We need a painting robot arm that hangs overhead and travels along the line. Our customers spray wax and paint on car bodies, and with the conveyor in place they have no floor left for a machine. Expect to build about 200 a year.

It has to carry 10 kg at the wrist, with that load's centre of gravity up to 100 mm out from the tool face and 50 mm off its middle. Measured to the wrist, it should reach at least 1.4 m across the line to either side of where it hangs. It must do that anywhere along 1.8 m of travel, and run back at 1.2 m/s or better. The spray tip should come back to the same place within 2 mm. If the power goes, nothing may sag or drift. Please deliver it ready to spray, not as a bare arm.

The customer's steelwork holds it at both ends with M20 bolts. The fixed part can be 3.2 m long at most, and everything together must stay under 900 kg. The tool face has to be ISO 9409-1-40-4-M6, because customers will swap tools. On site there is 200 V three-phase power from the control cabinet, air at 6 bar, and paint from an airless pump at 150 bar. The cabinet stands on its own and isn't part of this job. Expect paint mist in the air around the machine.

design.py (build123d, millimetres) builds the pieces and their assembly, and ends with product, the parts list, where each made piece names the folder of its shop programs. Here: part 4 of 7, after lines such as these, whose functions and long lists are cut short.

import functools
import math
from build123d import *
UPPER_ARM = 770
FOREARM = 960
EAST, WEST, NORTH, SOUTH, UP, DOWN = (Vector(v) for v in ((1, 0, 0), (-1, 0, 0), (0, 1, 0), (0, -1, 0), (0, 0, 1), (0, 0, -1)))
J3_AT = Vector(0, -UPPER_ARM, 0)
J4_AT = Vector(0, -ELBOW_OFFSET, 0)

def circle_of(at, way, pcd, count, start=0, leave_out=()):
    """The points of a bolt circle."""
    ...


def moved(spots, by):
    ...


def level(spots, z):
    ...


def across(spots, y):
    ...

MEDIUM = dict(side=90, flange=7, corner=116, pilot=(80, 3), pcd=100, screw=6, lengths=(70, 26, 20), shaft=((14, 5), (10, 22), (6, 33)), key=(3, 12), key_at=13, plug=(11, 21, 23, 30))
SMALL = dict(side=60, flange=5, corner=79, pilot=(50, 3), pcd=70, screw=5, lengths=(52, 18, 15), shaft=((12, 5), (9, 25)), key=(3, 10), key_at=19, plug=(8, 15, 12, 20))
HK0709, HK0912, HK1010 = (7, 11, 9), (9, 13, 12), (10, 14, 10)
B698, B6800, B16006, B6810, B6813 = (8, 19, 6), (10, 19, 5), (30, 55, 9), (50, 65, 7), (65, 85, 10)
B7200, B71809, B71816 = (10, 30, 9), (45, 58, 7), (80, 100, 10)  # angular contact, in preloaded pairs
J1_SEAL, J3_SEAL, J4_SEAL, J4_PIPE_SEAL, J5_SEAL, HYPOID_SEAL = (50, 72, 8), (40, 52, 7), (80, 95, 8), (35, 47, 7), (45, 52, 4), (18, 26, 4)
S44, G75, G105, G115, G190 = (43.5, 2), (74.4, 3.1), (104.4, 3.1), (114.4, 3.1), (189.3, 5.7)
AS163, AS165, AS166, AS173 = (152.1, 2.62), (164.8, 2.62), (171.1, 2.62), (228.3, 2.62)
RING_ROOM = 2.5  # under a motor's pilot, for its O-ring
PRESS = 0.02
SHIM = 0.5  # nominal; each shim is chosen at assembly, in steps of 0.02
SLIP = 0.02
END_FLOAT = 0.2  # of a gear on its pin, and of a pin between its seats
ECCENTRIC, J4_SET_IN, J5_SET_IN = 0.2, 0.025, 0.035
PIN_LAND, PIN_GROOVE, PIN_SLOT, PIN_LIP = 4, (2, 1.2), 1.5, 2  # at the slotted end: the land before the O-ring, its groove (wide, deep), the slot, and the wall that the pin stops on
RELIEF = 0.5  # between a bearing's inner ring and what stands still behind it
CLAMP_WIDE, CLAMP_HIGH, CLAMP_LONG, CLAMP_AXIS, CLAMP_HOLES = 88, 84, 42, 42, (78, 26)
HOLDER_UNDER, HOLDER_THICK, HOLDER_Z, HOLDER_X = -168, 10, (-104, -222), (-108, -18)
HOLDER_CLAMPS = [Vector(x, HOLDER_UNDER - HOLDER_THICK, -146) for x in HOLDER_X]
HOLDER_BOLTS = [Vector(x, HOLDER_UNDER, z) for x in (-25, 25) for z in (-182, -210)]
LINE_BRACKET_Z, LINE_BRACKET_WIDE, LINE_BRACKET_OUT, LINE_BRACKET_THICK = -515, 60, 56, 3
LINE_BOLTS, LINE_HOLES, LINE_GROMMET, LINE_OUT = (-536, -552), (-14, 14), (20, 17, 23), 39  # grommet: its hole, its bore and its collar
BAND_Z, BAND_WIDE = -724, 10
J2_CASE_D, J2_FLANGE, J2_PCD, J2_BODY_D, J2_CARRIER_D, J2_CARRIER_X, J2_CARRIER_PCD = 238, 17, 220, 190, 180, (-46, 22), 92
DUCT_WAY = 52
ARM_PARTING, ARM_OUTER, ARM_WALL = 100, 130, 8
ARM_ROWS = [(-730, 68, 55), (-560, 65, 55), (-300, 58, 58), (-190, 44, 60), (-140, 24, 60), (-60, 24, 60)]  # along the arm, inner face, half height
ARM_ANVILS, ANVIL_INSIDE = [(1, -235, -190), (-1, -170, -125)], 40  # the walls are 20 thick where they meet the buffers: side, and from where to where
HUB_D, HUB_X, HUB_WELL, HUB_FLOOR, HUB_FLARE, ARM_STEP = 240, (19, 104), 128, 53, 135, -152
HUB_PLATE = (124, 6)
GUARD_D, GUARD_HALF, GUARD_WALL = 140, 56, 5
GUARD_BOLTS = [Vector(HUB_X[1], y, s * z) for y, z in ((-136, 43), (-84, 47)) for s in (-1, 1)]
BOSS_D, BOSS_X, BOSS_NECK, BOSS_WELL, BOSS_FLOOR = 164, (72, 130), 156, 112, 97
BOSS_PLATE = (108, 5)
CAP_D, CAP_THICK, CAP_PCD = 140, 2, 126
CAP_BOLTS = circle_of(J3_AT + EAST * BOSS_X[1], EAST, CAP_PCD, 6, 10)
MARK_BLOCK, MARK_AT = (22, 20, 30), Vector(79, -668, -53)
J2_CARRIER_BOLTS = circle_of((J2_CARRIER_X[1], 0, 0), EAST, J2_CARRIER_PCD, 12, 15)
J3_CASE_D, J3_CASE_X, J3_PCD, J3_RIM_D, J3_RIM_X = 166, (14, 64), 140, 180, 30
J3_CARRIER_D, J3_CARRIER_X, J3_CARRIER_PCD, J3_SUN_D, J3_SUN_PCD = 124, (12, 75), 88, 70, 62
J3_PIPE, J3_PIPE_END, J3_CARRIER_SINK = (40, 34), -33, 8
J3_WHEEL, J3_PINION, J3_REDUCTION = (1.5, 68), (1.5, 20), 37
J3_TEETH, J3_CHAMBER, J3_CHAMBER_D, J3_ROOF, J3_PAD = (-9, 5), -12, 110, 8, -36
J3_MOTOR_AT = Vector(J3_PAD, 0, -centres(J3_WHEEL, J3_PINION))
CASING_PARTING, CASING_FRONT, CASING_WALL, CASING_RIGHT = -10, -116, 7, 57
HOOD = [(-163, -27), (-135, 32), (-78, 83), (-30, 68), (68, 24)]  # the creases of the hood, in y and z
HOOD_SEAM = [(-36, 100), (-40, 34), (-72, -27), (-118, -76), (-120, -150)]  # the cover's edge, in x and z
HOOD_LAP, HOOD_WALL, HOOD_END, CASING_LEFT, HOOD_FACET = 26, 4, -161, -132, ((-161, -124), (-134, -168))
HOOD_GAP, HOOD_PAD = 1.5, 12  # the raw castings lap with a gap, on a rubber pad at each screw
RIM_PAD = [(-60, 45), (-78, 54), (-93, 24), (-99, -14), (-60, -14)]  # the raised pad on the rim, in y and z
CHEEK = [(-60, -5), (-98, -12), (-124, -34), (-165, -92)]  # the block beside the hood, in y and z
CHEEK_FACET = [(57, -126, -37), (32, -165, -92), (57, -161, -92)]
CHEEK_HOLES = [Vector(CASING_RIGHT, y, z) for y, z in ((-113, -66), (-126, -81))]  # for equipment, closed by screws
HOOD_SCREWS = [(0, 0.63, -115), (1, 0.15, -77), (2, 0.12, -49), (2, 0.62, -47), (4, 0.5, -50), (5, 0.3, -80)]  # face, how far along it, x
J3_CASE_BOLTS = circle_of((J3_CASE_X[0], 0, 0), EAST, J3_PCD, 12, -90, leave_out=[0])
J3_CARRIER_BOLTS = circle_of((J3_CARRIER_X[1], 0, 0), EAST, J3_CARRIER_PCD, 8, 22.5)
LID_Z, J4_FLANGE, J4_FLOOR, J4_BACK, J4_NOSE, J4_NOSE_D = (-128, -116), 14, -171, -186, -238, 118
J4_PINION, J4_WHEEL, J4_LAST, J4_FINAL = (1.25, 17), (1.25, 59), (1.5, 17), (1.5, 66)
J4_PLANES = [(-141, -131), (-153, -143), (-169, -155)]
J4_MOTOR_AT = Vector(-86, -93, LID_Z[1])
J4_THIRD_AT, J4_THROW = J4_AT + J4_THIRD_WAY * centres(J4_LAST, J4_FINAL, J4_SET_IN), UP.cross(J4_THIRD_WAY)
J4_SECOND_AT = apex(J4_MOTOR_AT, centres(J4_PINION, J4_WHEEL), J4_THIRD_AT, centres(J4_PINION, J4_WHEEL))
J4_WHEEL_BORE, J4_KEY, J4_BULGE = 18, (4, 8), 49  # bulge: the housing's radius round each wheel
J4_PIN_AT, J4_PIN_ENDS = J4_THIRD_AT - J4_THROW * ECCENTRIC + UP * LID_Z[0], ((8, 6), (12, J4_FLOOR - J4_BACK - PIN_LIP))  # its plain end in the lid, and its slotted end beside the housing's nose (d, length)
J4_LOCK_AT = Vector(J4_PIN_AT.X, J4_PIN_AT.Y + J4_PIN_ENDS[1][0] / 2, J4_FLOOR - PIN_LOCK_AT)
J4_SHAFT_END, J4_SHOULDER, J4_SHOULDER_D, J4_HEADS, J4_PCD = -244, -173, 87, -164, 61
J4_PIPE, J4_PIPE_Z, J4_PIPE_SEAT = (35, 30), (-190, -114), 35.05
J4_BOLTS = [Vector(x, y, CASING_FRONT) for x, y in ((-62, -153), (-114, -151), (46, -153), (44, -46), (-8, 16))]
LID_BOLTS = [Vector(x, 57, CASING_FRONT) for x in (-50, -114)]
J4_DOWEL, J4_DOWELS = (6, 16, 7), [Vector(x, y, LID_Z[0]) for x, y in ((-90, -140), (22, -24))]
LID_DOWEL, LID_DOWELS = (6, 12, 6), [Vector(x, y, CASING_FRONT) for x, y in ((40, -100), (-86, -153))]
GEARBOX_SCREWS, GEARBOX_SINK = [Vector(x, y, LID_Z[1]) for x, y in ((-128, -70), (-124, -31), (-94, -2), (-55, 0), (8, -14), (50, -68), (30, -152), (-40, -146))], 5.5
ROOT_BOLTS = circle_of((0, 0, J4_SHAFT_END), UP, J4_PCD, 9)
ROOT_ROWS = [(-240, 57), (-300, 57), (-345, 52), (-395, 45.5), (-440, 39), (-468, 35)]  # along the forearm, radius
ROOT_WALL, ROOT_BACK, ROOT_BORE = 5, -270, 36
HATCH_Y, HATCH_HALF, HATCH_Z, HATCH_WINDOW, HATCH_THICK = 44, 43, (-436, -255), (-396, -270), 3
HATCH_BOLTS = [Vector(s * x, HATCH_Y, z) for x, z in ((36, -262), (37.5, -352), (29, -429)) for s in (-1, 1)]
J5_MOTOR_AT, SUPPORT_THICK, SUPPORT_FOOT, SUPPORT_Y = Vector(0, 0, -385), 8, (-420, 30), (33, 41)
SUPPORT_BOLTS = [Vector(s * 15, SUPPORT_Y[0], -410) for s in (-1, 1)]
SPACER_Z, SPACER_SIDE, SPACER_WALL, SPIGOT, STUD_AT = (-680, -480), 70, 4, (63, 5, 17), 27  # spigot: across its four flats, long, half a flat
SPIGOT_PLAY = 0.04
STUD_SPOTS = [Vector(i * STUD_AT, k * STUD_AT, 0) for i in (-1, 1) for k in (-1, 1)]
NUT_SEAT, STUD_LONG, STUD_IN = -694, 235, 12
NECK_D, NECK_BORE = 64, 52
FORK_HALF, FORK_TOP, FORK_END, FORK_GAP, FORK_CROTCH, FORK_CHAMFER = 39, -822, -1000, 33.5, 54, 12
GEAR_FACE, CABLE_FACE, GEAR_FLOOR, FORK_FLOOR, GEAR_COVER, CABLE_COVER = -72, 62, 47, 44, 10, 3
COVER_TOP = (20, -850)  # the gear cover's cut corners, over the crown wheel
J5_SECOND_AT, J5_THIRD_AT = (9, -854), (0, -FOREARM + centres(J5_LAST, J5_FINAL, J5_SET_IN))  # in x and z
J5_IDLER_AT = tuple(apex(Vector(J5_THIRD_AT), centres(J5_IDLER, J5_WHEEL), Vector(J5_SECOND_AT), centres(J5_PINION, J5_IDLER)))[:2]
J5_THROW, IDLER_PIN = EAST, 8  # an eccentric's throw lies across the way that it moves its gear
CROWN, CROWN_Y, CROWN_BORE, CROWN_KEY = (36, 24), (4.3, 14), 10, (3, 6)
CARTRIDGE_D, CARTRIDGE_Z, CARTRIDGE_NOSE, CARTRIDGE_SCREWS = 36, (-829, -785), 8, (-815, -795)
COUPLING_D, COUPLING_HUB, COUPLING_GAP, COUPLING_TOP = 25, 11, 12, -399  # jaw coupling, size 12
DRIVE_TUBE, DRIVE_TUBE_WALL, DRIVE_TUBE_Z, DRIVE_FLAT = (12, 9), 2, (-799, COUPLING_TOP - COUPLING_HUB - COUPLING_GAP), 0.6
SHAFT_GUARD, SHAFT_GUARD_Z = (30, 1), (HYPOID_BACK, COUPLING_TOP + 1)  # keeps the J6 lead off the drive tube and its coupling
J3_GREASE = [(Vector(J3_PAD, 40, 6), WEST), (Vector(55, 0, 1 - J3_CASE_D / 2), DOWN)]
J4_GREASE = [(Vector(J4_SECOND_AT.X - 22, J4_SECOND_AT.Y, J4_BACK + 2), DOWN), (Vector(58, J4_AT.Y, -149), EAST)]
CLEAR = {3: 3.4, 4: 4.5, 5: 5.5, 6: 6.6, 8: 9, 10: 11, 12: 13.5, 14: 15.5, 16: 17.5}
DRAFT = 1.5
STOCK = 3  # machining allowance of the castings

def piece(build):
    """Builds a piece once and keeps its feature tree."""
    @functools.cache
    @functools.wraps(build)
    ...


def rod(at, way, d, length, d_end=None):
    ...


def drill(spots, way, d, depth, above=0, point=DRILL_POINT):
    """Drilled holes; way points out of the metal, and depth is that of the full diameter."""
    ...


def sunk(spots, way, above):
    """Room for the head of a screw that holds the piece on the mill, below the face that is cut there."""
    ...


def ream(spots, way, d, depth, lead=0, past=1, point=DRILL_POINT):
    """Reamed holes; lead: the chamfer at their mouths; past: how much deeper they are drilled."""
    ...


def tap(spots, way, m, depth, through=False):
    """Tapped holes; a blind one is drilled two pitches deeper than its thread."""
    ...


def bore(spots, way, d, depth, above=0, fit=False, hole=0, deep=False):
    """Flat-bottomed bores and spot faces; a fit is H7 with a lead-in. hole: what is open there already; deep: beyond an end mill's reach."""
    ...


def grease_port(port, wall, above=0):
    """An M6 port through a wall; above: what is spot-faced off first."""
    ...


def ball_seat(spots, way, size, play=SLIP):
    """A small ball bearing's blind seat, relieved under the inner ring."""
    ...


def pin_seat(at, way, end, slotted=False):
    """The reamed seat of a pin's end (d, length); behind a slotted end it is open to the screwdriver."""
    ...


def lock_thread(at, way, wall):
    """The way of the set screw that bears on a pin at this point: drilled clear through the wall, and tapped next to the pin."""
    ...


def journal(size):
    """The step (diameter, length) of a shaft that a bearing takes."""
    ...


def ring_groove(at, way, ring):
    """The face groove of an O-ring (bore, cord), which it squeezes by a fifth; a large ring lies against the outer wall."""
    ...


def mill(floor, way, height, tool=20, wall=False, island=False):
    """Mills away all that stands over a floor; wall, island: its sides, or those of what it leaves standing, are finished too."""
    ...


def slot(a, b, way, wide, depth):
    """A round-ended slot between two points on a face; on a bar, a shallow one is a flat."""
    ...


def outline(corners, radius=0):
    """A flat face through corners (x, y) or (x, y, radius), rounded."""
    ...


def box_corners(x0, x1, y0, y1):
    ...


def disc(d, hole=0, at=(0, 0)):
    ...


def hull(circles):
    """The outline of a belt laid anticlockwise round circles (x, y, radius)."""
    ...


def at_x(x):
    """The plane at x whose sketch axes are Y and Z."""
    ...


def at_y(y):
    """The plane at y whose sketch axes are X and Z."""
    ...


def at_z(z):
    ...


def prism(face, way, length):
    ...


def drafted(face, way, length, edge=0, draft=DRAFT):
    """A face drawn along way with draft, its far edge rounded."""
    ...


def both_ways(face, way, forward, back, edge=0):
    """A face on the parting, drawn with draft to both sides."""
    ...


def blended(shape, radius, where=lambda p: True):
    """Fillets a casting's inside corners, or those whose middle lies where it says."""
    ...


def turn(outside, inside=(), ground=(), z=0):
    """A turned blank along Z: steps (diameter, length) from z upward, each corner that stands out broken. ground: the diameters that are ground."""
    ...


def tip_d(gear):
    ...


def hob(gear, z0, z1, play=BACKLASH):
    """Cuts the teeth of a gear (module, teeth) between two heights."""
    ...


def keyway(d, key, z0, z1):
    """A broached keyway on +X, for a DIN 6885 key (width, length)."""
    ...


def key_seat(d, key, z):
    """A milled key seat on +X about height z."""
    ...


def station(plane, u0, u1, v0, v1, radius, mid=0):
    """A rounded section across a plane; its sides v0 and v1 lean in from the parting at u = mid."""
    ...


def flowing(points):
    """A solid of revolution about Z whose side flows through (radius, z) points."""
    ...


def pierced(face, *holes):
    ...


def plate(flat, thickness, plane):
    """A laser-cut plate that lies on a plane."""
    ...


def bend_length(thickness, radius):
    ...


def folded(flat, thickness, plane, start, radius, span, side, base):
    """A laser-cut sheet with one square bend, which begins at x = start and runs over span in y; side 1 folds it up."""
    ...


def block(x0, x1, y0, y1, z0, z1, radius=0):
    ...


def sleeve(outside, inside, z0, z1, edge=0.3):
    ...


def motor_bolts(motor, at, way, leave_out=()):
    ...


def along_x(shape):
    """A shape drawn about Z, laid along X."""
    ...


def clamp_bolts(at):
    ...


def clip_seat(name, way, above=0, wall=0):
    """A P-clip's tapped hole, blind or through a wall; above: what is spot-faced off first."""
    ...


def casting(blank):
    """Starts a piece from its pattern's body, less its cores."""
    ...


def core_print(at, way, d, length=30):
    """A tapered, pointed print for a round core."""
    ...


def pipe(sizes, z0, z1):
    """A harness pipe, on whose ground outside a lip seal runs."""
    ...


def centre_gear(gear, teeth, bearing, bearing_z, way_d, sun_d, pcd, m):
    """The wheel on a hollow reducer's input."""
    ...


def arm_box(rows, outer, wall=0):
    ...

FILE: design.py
@functools.cache
def upper_arm_blank():
    parting, hub_top, r = at_x(ARM_PARTING), HUB_X[1] + STOCK, HUB_D / 2
    elbow = lambda d: parting * disc(d, at=(-UPPER_ARM, 0))
    hub = drafted(parting * disc(HUB_D), EAST, hub_top - ARM_PARTING, 2).fuse(drafted(parting * disc(HUB_D), WEST, ARM_PARTING - HUB_X[0] + STOCK, 4))
    flare = both_ways(parting * outline([(-HUB_FLARE - 12, -50), (-58, -103), (0, 0), (-58, 103), (-HUB_FLARE - 12, 50)], 8), EAST, hub_top - ARM_PARTING - 0.5, ARM_PARTING - HUB_X[0] - 6, 2)
    boss = both_ways(elbow(BOSS_D), EAST, BOSS_X[1] + STOCK - ARM_PARTING, ARM_PARTING - BOSS_X[0] - 6, 3).fuse(drafted(elbow(BOSS_NECK), WEST, ARM_PARTING - BOSS_X[0] + STOCK, 1))
    throat = both_ways(parting * outline([(-745, -76), (-640, -50), (-640, 50), (-745, 76)], 8), EAST, ARM_OUTER - ARM_PARTING - 0.5, ARM_PARTING - BOSS_X[0] - 6.5, 3)
    step = (ARM_STEP + 2, 28, ARM_ROWS[3][2])
    limb, root = arm_box([*ARM_ROWS[:4], step], ARM_OUTER), arm_box([(ARM_STEP - 6, 32, 59.5), *ARM_ROWS[4:]], hub_top + 0.5)
    prints = [core_print((hub_top - 4, 0, 0), EAST, HUB_WELL, 40), core_print(J3_AT + EAST * (BOSS_X[1] - 1), EAST, BOSS_WELL, 40)]
    anvils = [prism(at_x(0) * outline([(y0 - 30, s * 58, 0), (y0, s * ANVIL_INSIDE), (y1, s * ANVIL_INSIDE), (y1 + 30, s * 58, 0)], 10), EAST, ARM_OUTER) for s, y0, y1 in ARM_ANVILS]
    room = arm_box([(-698, 68, 55), *ARM_ROWS[1:4], (ARM_STEP - 10, 34, 60)], ARM_OUTER - ARM_WALL, ARM_WALL).fuse(
        arm_box([(ARM_STEP - 20, 39, 59), (-130, 26, 59), (-90, 26, 59)], HUB_X[1] - 10, ARM_WALL)).cut(*anvils).fuse(along_x(sleeve(HUB_D - 22, HUB_WELL + 16, HUB_X[0] + 13, HUB_X[1] - 10.5, 4)),
        block(HUB_FLOOR + 9, HUB_X[1] - 11, -95, -50, -30, 30), block(BOSS_FLOOR + 4, ARM_OUTER - ARM_WALL - 0.2, -725, -690, -25, 25),
        rod((HUB_FLOOR + STOCK + 1, 0, 0), WEST, 60, 24, 52), rod((HUB_FLOOR + STOCK, 0, 0), EAST, HUB_WELL, hub_top - 4 - HUB_FLOOR - STOCK), rod(J3_AT + EAST * (BOSS_FLOOR + STOCK), EAST, BOSS_WELL, BOSS_X[1] - 1 - BOSS_FLOOR - STOCK), *prints)
    return dict(body=limb.fuse(root, hub, flare, boss, throat), cores=[room], prints=prints)


# Four of the carrier screws' holes at each end hold the casting on the mill: on the carriers' side, and in the wells
ARM_TOOLING = [*J2_CARRIER_BOLTS[::3], *moved(J3_CARRIER_BOLTS[::2], J3_AT)]
WELL_TOOLING = [Vector(HUB_FLOOR if p.X < HUB_FLOOR else BOSS_FLOOR, p.Y, p.Z) for p in ARM_TOOLING]


@piece
def make_upper_arm():
    at = lambda x, y=0: Vector(x, y, 0)
    with BuildPart() as arm:
        casting(upper_arm_blank())
        sunk(ARM_TOOLING, WEST, 2 * STOCK + 1)
        sunk(WELL_TOOLING, EAST, STOCK + 1)
        drill(ARM_TOOLING, WEST, CLEAR[8], HUB_FLOOR - J2_CARRIER_X[1])
        mill(at_x(HUB_X[1]) * outline([(ARM_STEP, -75), (-60, -132), (132, -132), (132, 132), (-60, 132), (ARM_STEP, 75)], 12), EAST, ARM_OUTER - HUB_X[1] + 1)
        bore([at(HUB_FLOOR)], EAST, HUB_WELL - 2, 0, above=STOCK + 1)
        tap(GUARD_BOLTS, EAST, 5, 10.5, through=True)
        mill(at_x(BOSS_X[1]) * disc(BOSS_D + 10, 80, (-UPPER_ARM, 0)), EAST, STOCK + 1)
        bore([at(BOSS_FLOOR, -UPPER_ARM)], EAST, BOSS_WELL - 2, 0, above=STOCK + 1)
        bore([at(BOSS_FLOOR, -UPPER_ARM)], EAST, J3_PIPE[0] + 8, 5)
        tap(CAP_BOLTS, EAST, 4, 7)
        mill(at_x(HUB_X[0]) * disc(HUB_D + 12, 140), WEST, STOCK + 1)
        bore([at(HUB_X[0])], WEST, J2_CARRIER_D, J2_CARRIER_X[1] - HUB_X[0], above=STOCK + 1, fit=True)
        ring_groove(at(J2_CARRIER_X[1]), WEST, AS166)
        drill(J2_CARRIER_BOLTS, WEST, CLEAR[12], HUB_FLOOR - J2_CARRIER_X[1] + 1)
        mill(at_x(BOSS_X[0]) * disc(BOSS_D + 8, at=(-UPPER_ARM, 0)), WEST, 8)
        bore([at(BOSS_X[0], -UPPER_ARM)], WEST, J3_CARRIER_D, J3_CARRIER_X[1] - BOSS_X[0], fit=True)
        bore([at(J3_CARRIER_X[1], -UPPER_ARM)], WEST, J3_PIPE[0] - 2, BOSS_FLOOR - J3_CARRIER_X[1] + 1)
        ring_groove(at(J3_CARRIER_X[1], -UPPER_ARM), WEST, S44)
        drill(moved(J3_CARRIER_BOLTS[1::2], J3_AT), WEST, CLEAR[8], BOSS_FLOOR - J3_CARRIER_X[1] + 1)
        mill(at_x(MARK_AT.X + 12) * outline(box_corners(MARK_AT.Y - 17, MARK_AT.Y + 17, MARK_AT.Z - 22, MARK_AT.Z), 5.5), WEST, 28, tool=10, wall=True)
        tap([MARK_AT], DOWN, 6, 8, through=True)
    return arm.part


def bolt_plate(size, x, pcd, count, start, m, centre):
    """The hardened-bolt seat that spreads the load on the aluminium."""
    with BuildPart() as ring:
        plate(pierced(disc(size[0]), disc(centre), *[disc(CLEAR[m], at=(p.X, p.Y)) for p in circle_of((0, 0, 0), UP, pcd, count, start)]), size[1], at_x(x))
    return ring.part


@piece
def make_shoulder_plate():
    return bolt_plate(HUB_PLATE, HUB_FLOOR, J2_CARRIER_PCD, 12, 15, 12, 60)


@piece
def make_elbow_plate():
    return bolt_plate(BOSS_PLATE, BOSS_FLOOR, J3_CARRIER_PCD, 8, 22.5, 8, 64)


GUARD_TOP, GUARD_SEAT = ARM_OUTER + 1, ARM_OUTER - 4.5


def guard_outline(x, more=0):
    corner = 12
    return at_x(x) * hull([(0, 0, GUARD_D / 2 + more), *[(ARM_STEP + 1 + corner, s * (GUARD_HALF - corner), corner + more) for s in (1, -1)]])


@functools.cache
def cable_guard_blank():
    rim = HUB_X[1] - STOCK
    mouth = at_x(rim) * hull([(0, 0, GUARD_D / 2 - GUARD_WALL - 1), (-120, 0, 25)])
    prints = [drafted(mouth, WEST, 20, draft=5)]
    return dict(body=drafted(guard_outline(rim), EAST, GUARD_TOP - rim, 4), cores=[drafted(mouth, EAST, GUARD_TOP - GUARD_WALL - rim, 3).fuse(*prints)], prints=prints)


@piece
def make_cable_guard():
    with BuildPart() as guard:
        casting(cable_guard_blank())
        mill(guard_outline(HUB_X[1], 12), WEST, STOCK + 1)
        drill(GUARD_BOLTS, WEST, CLEAR[5], GUARD_SEAT - HUB_X[1] + 1)
        bore([(GUARD_TOP, 0, 0)], EAST, DUCT_WAY + 2, GUARD_WALL + 1)
        bore(moved(GUARD_BOLTS, EAST * (GUARD_TOP - HUB_X[1])), EAST, 9.5, GUARD_TOP - GUARD_SEAT)
    return guard.part


@piece
def make_elbow_cap():
    with BuildPart() as cap:
        plate(pierced(disc(CAP_D, at=(-UPPER_ARM, 0)), *[disc(CLEAR[4], at=(p.Y, p.Z)) for p in CAP_BOLTS]), CAP_THICK, at_x(BOSS_X[1]))
    return cap.part


@piece
def make_mark_block():
    wide, long, high = MARK_BLOCK
    with BuildPart() as mark:
        add(block(-wide / 2, wide / 2, -long / 2, long / 2, -high, 0))
        bore([(0, 0, -high)], DOWN, 11, 7)
        drill([(0, 0, -high)], DOWN, CLEAR[6], high + 0.5)
    return mark.part


# ================================================================ elbow
def hood_corners(front):
    return [(HOOD[0][0], front), *HOOD, (HOOD[-1][0], front)]


def hood_prism(front, grown, to_x, corner, edge=0):
    """The hood from the parting toward -X, grown by so much on all its faces but the front."""
    face = outline(hood_corners(front + grown))
    face = Face(face.outer_wire().offset_2d(grown, Kind.INTERSECTION)) if grown else face
    return drafted(at_x(CASING_PARTING) * face.fillet_2d(corner, face.vertices()), WEST, CASING_PARTING - to_x, edge)


def beyond_seam(shift, limit):
    """All that lies on the cover's side of the seam."""
    seam = [(max(x - shift, limit), z) for x, z in HOOD_SEAM]
    return prism(at_y(120) * outline([*seam, (-220, seam[-1][1]), (-220, seam[0][1])]), SOUTH, 320)


def hood_screw(face, along, x):
    """A cover screw's hole on the casing, and the way that it looks."""
    a, b = (Vector(0, *c) for c in hood_corners(CASING_FRONT)[face:face + 2])
    out, lean = EAST.cross(b - a).normalized(), math.radians(DRAFT)
    return a + (b - a) * along + EAST * x - out * ((CASING_PARTING - x) * math.tan(lean)), out * math.cos(lean) + WEST * math.sin(lean)


HOOD_SEAT = (HOOD_GAP + HOOD_WALL) * math.cos(math.radians(DRAFT))


@functools.cache
def elbow_casing_blank():
    parting, front = at_x(CASING_PARTING), CASING_FRONT - 2 * STOCK
    hood = hood_prism(front, 0, HOOD_END, 6)
    end = drafted(parting * outline(hood_corners(front), 6), EAST, 5, 3)
    rim = drafted(parting * disc(J3_RIM_D + 2), EAST, J3_RIM_X + STOCK - CASING_PARTING, 2).fuse(drafted(parting * disc(J3_RIM_D + 2), WEST, 16, 12))
    cheek = both_ways(parting * outline([*CHEEK, (CHEEK[-1][0], front + 1), (-28, front + 1), (-28, -70)], 5), EAST, CASING_RIGHT - CASING_PARTING, 8, 3)
    a, b, c = (Vector(p) for p in CHEEK_FACET)
    cheek = cheek.split(Plane(a, z_dir=(b - a).cross(c - a)), Keep.BOTTOM)
    web = drafted(parting * outline(box_corners(-50, 50, front + 0.5, -40), 6), EAST, 24, 3)
    gear_block = rod((J3_PAD - STOCK, 0, 0), EAST, J3_CHAMBER_D + 26, 40).fuse(block(J3_PAD - STOCK, 0, -49, 49, -160, 0), rod((CASING_PARTING - 14, 0, 0), EAST, J3_RIM_D - 12, 20))
    rims = [block(-200, 0, y0, y1, -160, CASING_FRONT + 23) for y0, y1 in ((-200, -142), (48, 100))]
    room = hood_prism(front - 20, -CASING_WALL, HOOD_END - 5, 8).split(at_x(CASING_PARTING - CASING_WALL), Keep.BOTTOM).cut(gear_block, *rims)
    way = block(-30, 24, -136, -74, front - 10, -70, 8)
    notch = block(-200, -55, -170, -125, 1, 22, 4)  # lets the J4 motor lift off its pilot and come out sideways
    whole = blended(hood.fuse(end, rim, cheek, web), 6).fuse(drafted(parting * outline(RIM_PAD, 4), EAST, 25, 2))
    prints = [core_print((J3_RIM_X + STOCK, 0, 0), EAST, J3_CASE_D - 2 * STOCK, 30)]
    chamber = rod((J3_RIM_X + STOCK, 0, 0), WEST, J3_CASE_D - 2 * STOCK, J3_RIM_X - J3_CASE_X[0]).fuse(rod((J3_RIM_X, 0, 0), WEST, J3_CHAMBER_D - 2 * STOCK, J3_RIM_X - J3_CHAMBER - STOCK), *prints)
    return dict(body=whole, cores=[room.fuse(way, notch, beyond_seam(HOOD_LAP, CASING_LEFT)) & whole, chamber], prints=prints)


J3_BEARING_X = J3_CHAMBER - 2 - B6810[2]
J3_SEAL_X = J3_BEARING_X - RELIEF - J3_SEAL[2]
J4_MOTOR_BOLTS = motor_bolts(MEDIUM, J4_MOTOR_AT, UP, [3])  # the fourth lies under the casing's roof

@piece
def make_elbow_casing():
    at, half = lambda x: [(x, 0, 0)], MEDIUM["side"] / 2 + 2
    pilot = MEDIUM["pilot"][1] + RING_ROOM
    with BuildPart() as casing:
        casting(elbow_casing_blank())
        mill(at_x(J3_RIM_X) * disc(J3_RIM_D + 6), EAST, CASING_RIGHT - J3_RIM_X + 1)
        bore(at(J3_RIM_X), EAST, J3_CASE_D, J3_RIM_X - J3_CASE_X[0], fit=True, hole=J3_CHAMBER_D - 2 * STOCK)
        bore(at(J3_CASE_X[0]), EAST, J3_CHAMBER_D, J3_CASE_X[0] - J3_CHAMBER)
        bore(at(J3_CHAMBER), EAST, B6810[1] + SLIP, J3_CHAMBER - J3_BEARING_X, fit=True)
        bore(at(J3_BEARING_X), EAST, B6810[1] - 6, RELIEF)
        bore(at(J3_BEARING_X - RELIEF), EAST, J3_SEAL[1], J3_SEAL[2], fit=True)
        bore(at(J3_SEAL_X), EAST, J3_PIPE[0] + 1, 13)
        ring_groove((J3_CASE_X[0], 0, 0), EAST, AS163)
        tap(J3_CASE_BOLTS, EAST, 6, 17)
        tap(CHEEK_HOLES, EAST, 5, 10)
        mill(at_x(J3_PAD) * outline(box_corners(-half, half, CASING_FRONT - 16, J3_MOTOR_AT.Z + half), 10.5), WEST, STOCK + 1)
        bore([J3_MOTOR_AT], WEST, MEDIUM["pilot"][0], pilot, fit=True)
        bore([J3_MOTOR_AT + EAST * pilot], WEST, 38, J3_ROOF - J3_PAD - pilot)
        tap(motor_bolts(MEDIUM, J3_MOTOR_AT, WEST, [0]), WEST, 6, 9)
        grease_port(J3_GREASE[0], J3_CHAMBER - J3_PAD, STOCK + 1)
        bore(at(J3_PAD), WEST, J3_PIPE[0] + 24, 0, above=STOCK + 1)  # room for the leads' bend
        clip_seat("Hood clip", WEST, STOCK + 1)
        drill(level(J4_MOTOR_BOLTS[:1], 78), UP, 12, 14)  # for the key, under the cover
        mill(at_z(CASING_FRONT) * outline(box_corners(CASING_LEFT - 12, CASING_RIGHT + 12, -178, 80), 12), DOWN, 2 * STOCK + 1)
        tap(J4_BOLTS + LID_BOLTS, DOWN, 8, 16)
        ream(LID_DOWELS, DOWN, LID_DOWEL[0], 7)
        for screw in HOOD_SCREWS:
            spot, way = hood_screw(*screw)
            tap([spot], way, 4, CASING_WALL + 0.5, through=True)
    return casing.part


@functools.cache
def elbow_cover_blank():
    (x0, y0), (x1, y1) = HOOD_FACET
    facet = lambda inset: Plane(Vector(x0, y0, 0) + Vector(y0 - y1, x1 - x0, 0).normalized() * inset, z_dir=(y1 - y0, x0 - x1, 0))
    shell = hood_prism(CASING_FRONT - 2 * STOCK - 1, HOOD_GAP + HOOD_WALL, HOOD_END, 7, 3).split(facet(0), Keep.BOTTOM)
    room = hood_prism(CASING_FRONT - 30, HOOD_GAP, HOOD_END + HOOD_WALL, 5).split(facet(HOOD_WALL), Keep.BOTTOM)
    seam = HOOD_SEAM
    rest = prism(at_y(120) * outline([*seam, (20, seam[-1][1]), (20, seam[0][1])]), SOUTH, 320)
    return dict(body=shell, cores=[room.fuse(rest) & shell], prints=[])


COVER_GATE = (-40, -30)  # in y and z, faced off after casting


@piece
def make_elbow_cover():
    with BuildPart() as cover:
        casting(elbow_cover_blank())
        mill(at_x(HOOD_END) * disc(56, at=COVER_GATE), WEST, 6)
        mill(at_z(CASING_FRONT) * outline(box_corners(HOOD_END - 14, -95, -180, 85), 12), DOWN, 2 * STOCK + 2)
        for screw in HOOD_SCREWS:
            spot, way = hood_screw(*screw)
            drill([spot + way * HOOD_SEAT], way, CLEAR[5], HOOD_WALL + 0.5)
    return cover.part


@piece
def make_j3_pipe():
    return pipe(J3_PIPE, J3_PIPE_END, J3_CARRIER_X[1])


@piece
def make_j3_centre_gear():
    return centre_gear(J3_WHEEL, J3_TEETH, B6810, J3_BEARING_X, J3_PIPE[0] + 3, J3_SUN_D, J3_SUN_PCD, 4)


J3_PINION_NUT, J4_PINION_NUT = 23, 25  # in the motor's coordinates


@piece
def make_j3_pinion():
    (_, collar), (d, _), _ = MEDIUM["shaft"]
    low, high = (x - J3_PAD for x in J3_TEETH)
    with BuildPart() as pinion:
        turn([(24, low - collar), (tip_d(J3_PINION), high - low)], [(d, J3_PINION_NUT - collar), (18.5, high - J3_PINION_NUT)], ground=(d,), z=collar)
        keyway(d, MEDIUM["key"], collar, J3_PINION_NUT)
        hob(J3_PINION, low, high)
    return pinion.part


# ================================================================ forearm roll
@piece
def make_gearbox_lid():
    (x0, y0), (x1, y1) = HOOD_FACET
    corners = [(x0 + 1, y0), (x1 + 1, y1 + 4), (CASING_RIGHT, y1 + 4), (CASING_RIGHT, -28), (14, 20), (14, 50), (-10, 68), (x0 + 1, 68)]
    thick = LID_Z[1] - LID_Z[0]
    with BuildPart() as lid:
        plate(pierced(outline(corners, 6), disc(J4_PIPE[0] + 2, at=(J4_AT.X, J4_AT.Y)), disc(28, at=(J4_MOTOR_AT.X, J4_MOTOR_AT.Y))), thick, at_z(LID_Z[0]))
        bore([J4_MOTOR_AT], UP, MEDIUM["pilot"][0], MEDIUM["pilot"][1] + RING_ROOM, fit=True)
        bore(level([J4_AT], LID_Z[1]), UP, J4_PIPE_SEAL[1], J4_PIPE_SEAL[2], fit=True)
        tap(J4_MOTOR_BOLTS[:1], UP, 6, 8.5)  # blind: grease lies under it
        tap(J4_MOTOR_BOLTS[1:], UP, 6, thick, through=True)
        drill(J4_BOLTS + LID_BOLTS, UP, CLEAR[8], thick + 0.5)
        bore(GEARBOX_SCREWS, UP, 10, GEARBOX_SINK)
        drill(GEARBOX_SCREWS, UP, CLEAR[5], thick + 0.5)
        ream(LID_DOWELS, UP, LID_DOWEL[0], 6)
        ball_seat(level([J4_SECOND_AT], LID_Z[0]), DOWN, B6800)
        pin_seat(J4_PIN_AT, DOWN, J4_PIN_ENDS[0])
        ream(J4_DOWELS, DOWN, J4_DOWEL[0], 8)
    return lid.part


@functools.cache
def j4_housing_blank():
    top = at_z(LID_Z[0] + STOCK)
    down_to = lambda z: LID_Z[0] + STOCK - z
    flange = outline([(-134, -164), (CASING_RIGHT, -164), (CASING_RIGHT, -28), (4, 28), (-90, 10), (-134, -20)], 10)
    chamber = hull([(J4_AT.X, J4_AT.Y, J4_NOSE_D / 2 + 0.5), (J4_THIRD_AT.X, J4_THIRD_AT.Y, J4_BULGE), (J4_SECOND_AT.X, J4_SECOND_AT.Y, J4_BULGE), (J4_MOTOR_AT.X, J4_MOTOR_AT.Y, 25)])
    pad = outline(box_corners(-36, 36, HOLDER_UNDER - 5, -120), 6)
    x, y, z = J4_GREASE[1][0]
    boss = drafted(top * outline(box_corners(x - 20, x + STOCK, y - 11, y + 11), 4), DOWN, down_to(z - 11), 2)
    whole = drafted(top * flange, DOWN, down_to(LID_Z[0] - J4_FLANGE - 1), 2).fuse(drafted(top * chamber, DOWN, down_to(J4_BACK), 6), drafted(top * disc(J4_NOSE_D + 3, at=(J4_AT.X, J4_AT.Y)), DOWN, down_to(J4_NOSE - STOCK), 3), drafted(top * pad, DOWN, down_to(HOLDER_Z[1]), 3))
    prints = [core_print(J4_AT + UP * (LID_Z[0] + STOCK), UP, J4_SEAL[1] - 6), core_print(J4_AT + UP * (J4_NOSE - STOCK), DOWN, J4_SEAL[1] - 6)]
    return dict(body=blended(whole, 4).fuse(boss), cores=[rod(J4_AT + UP * (LID_Z[0] + STOCK), DOWN, J4_SEAL[1] - 6, down_to(J4_NOSE - STOCK)).fuse(*prints)], prints=prints)


@piece
def make_j4_housing():
    face, deep, cored = LID_Z[0], LID_Z[0] - J4_FLOOR, J4_SEAL[1] - 6
    with BuildPart() as housing:
        casting(j4_housing_blank())
        mill(at_z(face) * outline(box_corners(-146, 77, -185, 40), 12), UP, STOCK + 1)
        bore(level([J4_AT], face), UP, tip_d(J4_FINAL) + 3.75, deep, hole=cored)
        bore(level([J4_SECOND_AT, J4_THIRD_AT], face), UP, tip_d(J4_WHEEL) + 3.75, deep)
        bore(level([J4_MOTOR_AT], face), UP, 38, 24)
        bore(level([J4_AT], J4_FLOOR), UP, B71816[1] - PRESS, J4_FLOOR - J4_SHOULDER + B71816[2], fit=True, hole=cored)
        ball_seat(level([J4_SECOND_AT], J4_FLOOR), UP, B6800)
        pin_seat(*level([J4_PIN_AT], J4_FLOOR), UP, J4_PIN_ENDS[1], slotted=True)
        lock_thread(J4_LOCK_AT, NORTH, J4_BULGE - J4_PIN_ENDS[1][0] / 2)
        drill(level(J4_BOLTS, face), UP, CLEAR[8], J4_FLANGE + 2)
        ream(J4_DOWELS, UP, J4_DOWEL[0], 9)
        tap(level(GEARBOX_SCREWS, face), UP, 5, 11)
        mill(at_z(J4_NOSE) * disc(J4_NOSE_D + 12, 60, (J4_AT.X, J4_AT.Y)), DOWN, STOCK + 1)
        bore(level([J4_AT], J4_NOSE), DOWN, B71816[1] - PRESS, B71816[2], fit=True, hole=cored)
        bore(level([J4_AT], J4_NOSE + B71816[2]), DOWN, J4_SEAL[1], J4_SHOULDER - J4_NOSE - 2 * B71816[2] + 0.5, fit=True, hole=cored)
        bore(level(J4_BOLTS, face - J4_FLANGE), DOWN, 14, 0, above=5)
        grease_port(J4_GREASE[0], J4_FLOOR - J4_GREASE[0][0].Z, 3)
        grease_port(J4_GREASE[1], 6, STOCK + 1)
        mill(at_y(HOLDER_UNDER) * outline(box_corners(-48, 48, HOLDER_Z[1] - 12, face + 14), 11), SOUTH, 6)
        tap(HOLDER_BOLTS, SOUTH, 6, 12)
    return housing.part


@piece
def make_j4_pinion():
    (_, collar), (d, _), _ = MEDIUM["shaft"]
    with BuildPart() as pinion:
        turn([(17, J4_PINION_NUT - collar - 12), (tip_d(J4_PINION), 12)], [(d, J4_PINION_NUT - collar)], ground=(d,), z=collar)
        keyway(d, MEDIUM["key"], collar, J4_PINION_NUT)
        hob(J4_PINION, J4_PINION_NUT - 12, J4_PINION_NUT)
    return pinion.part


def keyed_wheel(gear, wide, d, key):
    with BuildPart() as wheel:
        turn([(tip_d(gear), wide)], [(d, wide)], ground=(d,))
        keyway(d, key, 0, wide)
        hob(gear, 0, wide)
    return wheel.part


@piece
def make_j4_wheel():
    return keyed_wheel(J4_WHEEL, J4_PLANES[0][1] - J4_PLANES[0][0], J4_WHEEL_BORE, J4_KEY)


@piece
def make_j4_second_shaft():
    (wheel, top), low, end = J4_PLANES[0], J4_PLANES[1][0] - 1, journal(B6800)
    with BuildPart() as shaft:
        turn([end, (12, low - J4_FLOOR), (tip_d(J4_PINION), wheel - low), (J4_WHEEL_BORE + PRESS, top - wheel), (12, LID_Z[0] - top), end], ground=(end[0], J4_WHEEL_BORE + PRESS), z=J4_FLOOR - end[1])
        key_seat(J4_WHEEL_BORE, J4_KEY, (wheel + top) / 2)
        hob(J4_PINION, low, wheel)
    return shaft.part


def hollow_pinion(span, gear, teeth, seat, key, key_at, needles):
    """A pinion shaft between two walls, with its wheel's seat above its teeth and a needle cup in each end."""
    (z0, z1), (low, high) = (span[0] + END_FLOAT / 2, span[1] - END_FLOAT / 2), teeth
    cup = (needles[1] - PRESS / 2, needles[2] + END_FLOAT)
    with BuildPart() as shaft:
        turn([(seat - 1, low - z0), (tip_d(gear), high - low), (seat + PRESS, z1 - high)], [cup, (needles[1] - 2, z1 - z0 - 2 * cup[1]), cup], ground=(seat + PRESS, cup[0]), z=z0)
        key_seat(seat, key, key_at)
        hob(gear, low, high)
    return shaft.part


J4_SPAN = (J4_FLOOR, LID_Z[0])


@piece
def make_j4_third_shaft():
    return hollow_pinion(J4_SPAN, J4_LAST, (J4_PLANES[2][0] - 1, J4_PLANES[1][0]), J4_WHEEL_BORE, J4_KEY, sum(J4_PLANES[1]) / 2, HK0912)


def eccentric_pin(ends, track, span):
    """Its needles' track starts at z = 0 and is ground off centre toward +X; the upper end has the O-ring's groove and the screwdriver's slot."""
    ((plain, foot), (d, head)), (wide, deep), long = ends, PIN_GROOVE, span[1] - span[0]
    with BuildPart() as pin:
        turn([(plain - SLIP / 2, foot), (track + 2 * ECCENTRIC + 0.1, long), (d - SLIP / 2, PIN_LAND), (d - 2 * deep, wide), (d - SLIP / 2, head - PIN_LAND - wide)], ground=(plain - SLIP / 2, d - SLIP / 2), z=-foot)
        slot(Vector(-d / 2, 0, long + head), Vector(d / 2, 0, long + head), UP, PIN_SLOT, PIN_SLOT)
        add(prism(disc(track + 2, track, (ECCENTRIC, 0)), UP, long), mode=Mode.SUBTRACT)
    return pin.part


@piece
def make_j4_eccentric():
    return eccentric_pin(J4_PIN_ENDS, HK0912[0], J4_SPAN)


@piece
def make_j4_output_shaft():
    (low, high), seat = J4_PLANES[2], journal(B71816)[0]
    with BuildPart() as shaft:
        turn([(seat, J4_SHOULDER - J4_SHAFT_END), (J4_SHOULDER_D - 2, low - J4_SHOULDER), (tip_d(J4_FINAL), high - low)], [(J4_PIPE_SEAT, high - J4_SHAFT_END)], ground=(seat, J4_PIPE_SEAT), z=J4_SHAFT_END)
        bore(level(ROOT_BOLTS, high), UP, 14, high - J4_HEADS)
        drill(level(ROOT_BOLTS, J4_HEADS), UP, CLEAR[8], 40)
        drill(ROOT_BOLTS, DOWN, CLEAR[8], 42)
        hob(J4_FINAL, low, high)
    return shaft.part


@piece
def make_j4_pipe():
    return pipe(J4_PIPE, *J4_PIPE_Z)


@piece
def make_holder_plate():
    end, half, (high, low), neck = HOLDER_X[0] - CLAMP_WIDE / 2 - 2, 36, HOLDER_Z, -172
    with BuildPart() as holder:
        plate(outline([(end, high), (end, neck), (-half, neck), (-half, low), (half, low), (half, high)], 5), HOLDER_THICK, at_y(HOLDER_UNDER))
        spots = moved(HOLDER_BOLTS, SOUTH * HOLDER_THICK)
        bore(spots, SOUTH, 11.5, 4)
        drill(spots, SOUTH, CLEAR[6], HOLDER_THICK + 0.5)
        tap([p for at in HOLDER_CLAMPS for p in clamp_bolts(at)], SOUTH, 5, HOLDER_THICK, through=True)
    return holder.part


# ================================================================ forearm
def hatch_outline(y, more=0):
    half, (front, back) = HATCH_HALF + more, HATCH_Z
    return at_y(y) * outline([(-half, back + more), (-half, -385), (7 - half, front - more), (half - 7, front - more), (half, -385), (half, back + more)], 7)


def spigot(z, way):
    """Faces a square flange and leaves the eight-sided spigot whose four flats centre the extension tube and key it."""
    reach, half, flat = SPACER_SIDE / 2 + 20, (SPIGOT[0] - SPIGOT_PLAY) / 2, SPIGOT[2]
    corners = [tuple(Vector(half, y).rotate(Axis.Z, 90 * k))[:2] for k in range(4) for y in (-flat, flat)]
    mill(at_z(z + way.Z * SPIGOT[1]) * disc(SPACER_SIDE + 16), way, 2 * STOCK)
    mill(at_z(z) * pierced(outline(box_corners(-reach - 5, reach + 5, -reach - 5, reach + 5), 12), outline(corners, 2)), way, SPIGOT[1] + 2 * STOCK, island=True)


@functools.cache
def forearm_root_blank():
    back, front, half = J4_NOSE + STOCK, SPACER_Z[1] - SPIGOT[1] - STOCK - 1, SPACER_SIDE / 2 + 0.5
    cone = flowing([(r, z) for z, r in [(back + 3, ROOT_ROWS[0][1]), (-270, ROOT_ROWS[0][1]), *ROOT_ROWS[1:]]])
    cone &= both_ways(at_y(0) * outline(box_corners(-70, 70, front, back + 1.5)), NORTH, HATCH_Y + STOCK, 65)
    flange = both_ways(at_y(0) * outline(box_corners(-half, half, front, SPACER_Z[1] + 20), 4), NORTH, half - 0.5, half - 0.5, 3)
    pad = drafted(hatch_outline(1, 2), NORTH, HATCH_Y + STOCK - 1, 2)
    window = at_y(0) * outline(box_corners(-34, 34, HATCH_WINDOW[0] - 1, HATCH_WINDOW[1] + 1), 6)
    prints = [drafted(window, NORTH, HATCH_Y + 25), core_print((0, 0, front + 4), DOWN, NECK_BORE, 36)]
    room = flowing([(r - ROOT_WALL, z) for z, r in [(ROOT_BACK, ROOT_ROWS[0][1]), *ROOT_ROWS[1:-1], (-456, 36)]]).fuse(rod((0, 0, -456), DOWN, 62, 8, NECK_BORE), rod((0, 0, -464), DOWN, NECK_BORE, -464 - front - 4))
    room = room.cut(block(-60, 60, 19, 60, HATCH_Z[0] - 4, HATCH_WINDOW[0] + 0.5)).fuse(*prints)
    return dict(body=blended(cone.fuse(flange, pad), 6, lambda p: p.Z < HATCH_Z[0] - 15), cores=[room], prints=prints)


@piece
def make_forearm_root():
    with BuildPart() as root:
        casting(forearm_root_blank())
        mill(at_z(J4_NOSE - SHIM) * disc(130), UP, STOCK + 4)
        mill(at_z(ROOT_ROWS[0][0]) * disc(132, J4_SHOULDER_D - 2), UP, 3)
        bore([(0, 0, J4_NOSE - SHIM)], UP, B71816[0] + SLIP, J4_NOSE - SHIM - J4_SHAFT_END, fit=True)
        bore([(0, 0, J4_SHAFT_END)], UP, ROOT_BORE + 2, J4_SHAFT_END - ROOT_BACK + 1)
        tap(ROOT_BOLTS, UP, 8, 18)
        spigot(SPACER_Z[1], DOWN)
        tap(level(STUD_SPOTS, SPACER_Z[1]), DOWN, 6, STUD_IN + 1)
        mill(hatch_outline(HATCH_Y, 24).face(), NORTH, STOCK + 1)
        mill(at_y(SUPPORT_Y[0]) * outline(box_corners(-SUPPORT_FOOT[1] - 2, SUPPORT_FOOT[1] + 2, SUPPORT_FOOT[0] - 2, HATCH_WINDOW[0] + 12), 5.5), NORTH, HATCH_Y - SUPPORT_Y[0], tool=10)
        tap(SUPPORT_BOLTS, NORTH, 5, 14, through=True)
        tap(HATCH_BOLTS, NORTH, 4, 8)
    return root.part


@piece
def make_motor_hatch():
    flat = at_y(HATCH_Y).to_local_coords(hatch_outline(HATCH_Y))
    with BuildPart() as hatch:
        plate(pierced(flat, *[disc(CLEAR[4], at=(p.X, p.Z)) for p in HATCH_BOLTS]), HATCH_THICK, at_y(HATCH_Y + HATCH_THICK))
    return hatch.part


SUPPORT = Pos(0, SUPPORT_Y[1], J5_MOTOR_AT.Z) * Rot(180, 0, 0)
SUPPORT_LEGS = (70, J5_MOTOR_AT.Z - SUPPORT_FOOT[0])


@piece
def make_j5_motor_support():
    """Drawn about its corner."""
    half, (long, foot), centre = SUPPORT_FOOT[1], SUPPORT_LEGS, Vector(0, SUPPORT_Y[1], 0)
    spots = [Vector(p.X, 0, J5_MOTOR_AT.Z - p.Z) for p in SUPPORT_BOLTS]
    with BuildPart() as support:
        add([block(-half, half, 0, long, 0, SUPPORT_THICK), block(-half, half, 0, SUPPORT_THICK, 0, foot)])
        for turned in (45, 135):
            mill(at_z(SUPPORT_THICK + 0.5) * Pos(centre) * Rot(0, 0, turned) * outline(box_corners(SMALL["corner"] / 2, SMALL["corner"] / 2 + 12, -14, 14), 5.5), DOWN, SUPPORT_THICK + 1, tool=10)
        bore([centre], DOWN, SMALL["pilot"][0], SUPPORT_THICK + 0.5, fit=True)
        tap(motor_bolts(SMALL, centre, DOWN), DOWN, 5, SUPPORT_THICK, through=True)
        bore(spots, SOUTH, 9.5, 4)
        drill(spots, SOUTH, CLEAR[5], SUPPORT_THICK + 0.5)
    return support.part


@piece
def make_j5_drive_tube():
    (outside, inside), (z0, z1), wide = DRIVE_TUBE, DRIVE_TUBE_Z, SMALL["key"][0]
    with BuildPart() as tube:
        add(rod((0, 0, z0), UP, outside, z1 - z0) - rod((0, 0, z0), UP, outside - 2 * DRIVE_TUBE_WALL, z1 - z0))
        ream([(0, 0, z0)], DOWN, inside + SLIP, 22)
        slot(*(Vector(outside / 2, 0, z) for z in (z0 - wide, z0 + 15)), EAST, wide, 3.5)
        slot(*(Vector(outside / 2, 0, z) for z in (z1 - COUPLING_HUB + 3, z1 + 3)), EAST, 6, DRIVE_FLAT)
    return tube.part


@piece
def make_shaft_guard():
    (d, wall), (z0, z1) = SHAFT_GUARD, SHAFT_GUARD_Z
    with BuildPart() as guard:
        with BuildSketch(at_z(z0)):
            Circle(d / 2)
            Circle(d / 2 - wall, mode=Mode.SUBTRACT)
        extrude(amount=z1 - z0)
    return guard.part


SAW_STOCK = 1


@piece
def make_extension_tube():
    square = lambda side, radius: outline(box_corners(-side / 2, side / 2, -side / 2, side / 2), radius)
    with BuildPart() as tube:
        with BuildSketch(at_z(SPACER_Z[0] - SAW_STOCK)):
            RectangleRounded(SPACER_SIDE, SPACER_SIDE, 1.5 * SPACER_WALL)
            RectangleRounded(SPACER_SIDE - 2 * SPACER_WALL, SPACER_SIDE - 2 * SPACER_WALL, 0.5 * SPACER_WALL, mode=Mode.SUBTRACT)
        extrude(amount=SPACER_Z[1] - SPACER_Z[0] + 2 * SAW_STOCK)
        for z, way in zip(SPACER_Z, (DOWN, UP)):
            mill(at_z(z) * pierced(square(SPACER_SIDE + 18, 12), square(SPACER_SIDE - 26, 2)), way, SAW_STOCK + 0.5)
            mill(at_z(z - way.Z * (SPIGOT[1] + 0.5)) * pierced(square(SPIGOT[0], 3.2), square(SPIGOT[0] - 16, 1)), way, SPIGOT[1] + 1, tool=6, wall=True)
        tap([(-SPACER_SIDE / 2, 0, z) for z in LINE_BOLTS], WEST, 4, SPACER_WALL, through=True)
    return tube.part


@piece
def make_line_bracket():
    t, half = LINE_BRACKET_THICK, LINE_BRACKET_WIDE / 2
    start = LINE_BRACKET_Z - 2 * t
    end = start + bend_length(t, t) + LINE_BRACKET_OUT - 2 * t
    flat = pierced(outline(box_corners(LINE_BOLTS[1] - 9, end, -half, half), 5), *[disc(CLEAR[4], at=(z, 0)) for z in LINE_BOLTS], *[disc(LINE_GROMMET[0], at=(end - LINE_BRACKET_OUT + LINE_OUT, y)) for y in LINE_HOLES])
    with BuildPart() as bracket:
        folded(flat, t, Plane((-SPACER_SIDE / 2, 0, 0), UP, WEST), start, t, (-half, half), 1, (LINE_BOLTS[0], 12))
    return bracket.part


FORK_SIDE = [(FORK_HALF, -925, 100), (FORK_HALF, FORK_END + FORK_CHAMFER, 5), (FORK_HALF - FORK_CHAMFER, FORK_END, 5)]
COVER_EDGE = [Vector(COVER_TOP[0], FORK_TOP), Vector(FORK_HALF - 2.5, COVER_TOP[1])]


def symmetric(side):
    return outline([*side, *[(-x, z, r) for x, z, r in side[::-1]]])


def fork_outline():
    return symmetric([(FORK_HALF - 3.5, FORK_TOP, 6), *FORK_SIDE])

@functools.cache
def wrist_fork_blank():
    back, half, parting = SPACER_Z[0] + SPIGOT[1] + STOCK + 1, SPACER_SIDE / 2 + 0.5, at_x(0)
    flange = both_ways(parting * outline(box_corners(-half, half, BAND_Z + 14, back), 5), EAST, half - 0.5, half - 0.5, 4)
    neck = rod((0, 0, back - 10), DOWN, NECK_D, 85)
    ease, brow, face = lambda t: t * t * (3 - 2 * t), GEAR_FACE - GEAR_COVER - 0.5, GEAR_FACE - STOCK
    blend = Solid.make_loft([station(at_z(-745 - 85 * t), -30.5 - 4.6 * ease(t), 30.5 + 4.6 * ease(t), -30.5 + (brow + 31) * ease(t) ** 1.5, 30.5 + (CABLE_FACE - 28) * ease(t) ** 1.5, 29 - 24 * ease(t)) for t in (k / 8 for k in range(9))])
    side = [(brow, FORK_TOP + 0.3), (brow, COVER_TOP[1] - 2), (face - 1, COVER_TOP[1] - 8), (face - 1, FORK_END), (CABLE_FACE + STOCK + 1, FORK_END), (CABLE_FACE + STOCK + 1, FORK_TOP + 0.3)]
    head = prism(at_y(CABLE_FACE + 10) * fork_outline(), SOUTH, 160) & both_ways(parting * outline(side), EAST, 45, 45)
    throat = lambda x: (at_x(x) * outline(box_corners(-FORK_GAP - abs(x) / 38, FORK_GAP + abs(x) / 38, FORK_END - 20, -FOREARM + FORK_CROTCH + abs(x) / math.tan(math.radians(40))), 5)).outer_wire()
    gap = Solid.make_loft([throat(x) for x in (-45, 0, 45)], ruled=True)
    way = both_ways(parting * outline([(22, -760), (22, -815), (36, -853), (85, -853), (85, -831), (50, -831), (44, -815), (35, -790), (28, -772), (26, -760)], 1.5), EAST, 9, 9, 1)
    prints = [core_print((0, 0, back - 4), UP, NECK_BORE, 36), way]
    room = rod((0, 0, back - 4), DOWN, NECK_BORE, back - 4 - CARTRIDGE_Z[1]).fuse(*prints)
    (x, z), cored = J5_SECOND_AT, CROWN[0] + 2 - 2 * STOCK
    crown_print = both_ways(parting * outline(box_corners(face - 40, face + 0.5, z - 18, z + 18), 4), EAST, x + 18, 18 - x)
    crown_room = rod((x, face, z), NORTH, cored, 2 * cored).fuse(crown_print)
    return dict(body=blended(head.fuse(blend, neck, flange), 4, lambda p: p.Z > BAND_Z) - gap, cores=[room, crown_room], prints=[*prints, crown_print])


def idler_seat(y, way):
    bore(across([J5_IDLER_AT], y), way, IDLER_PIN, IDLER_PIN + END_FLOAT, fit=True)
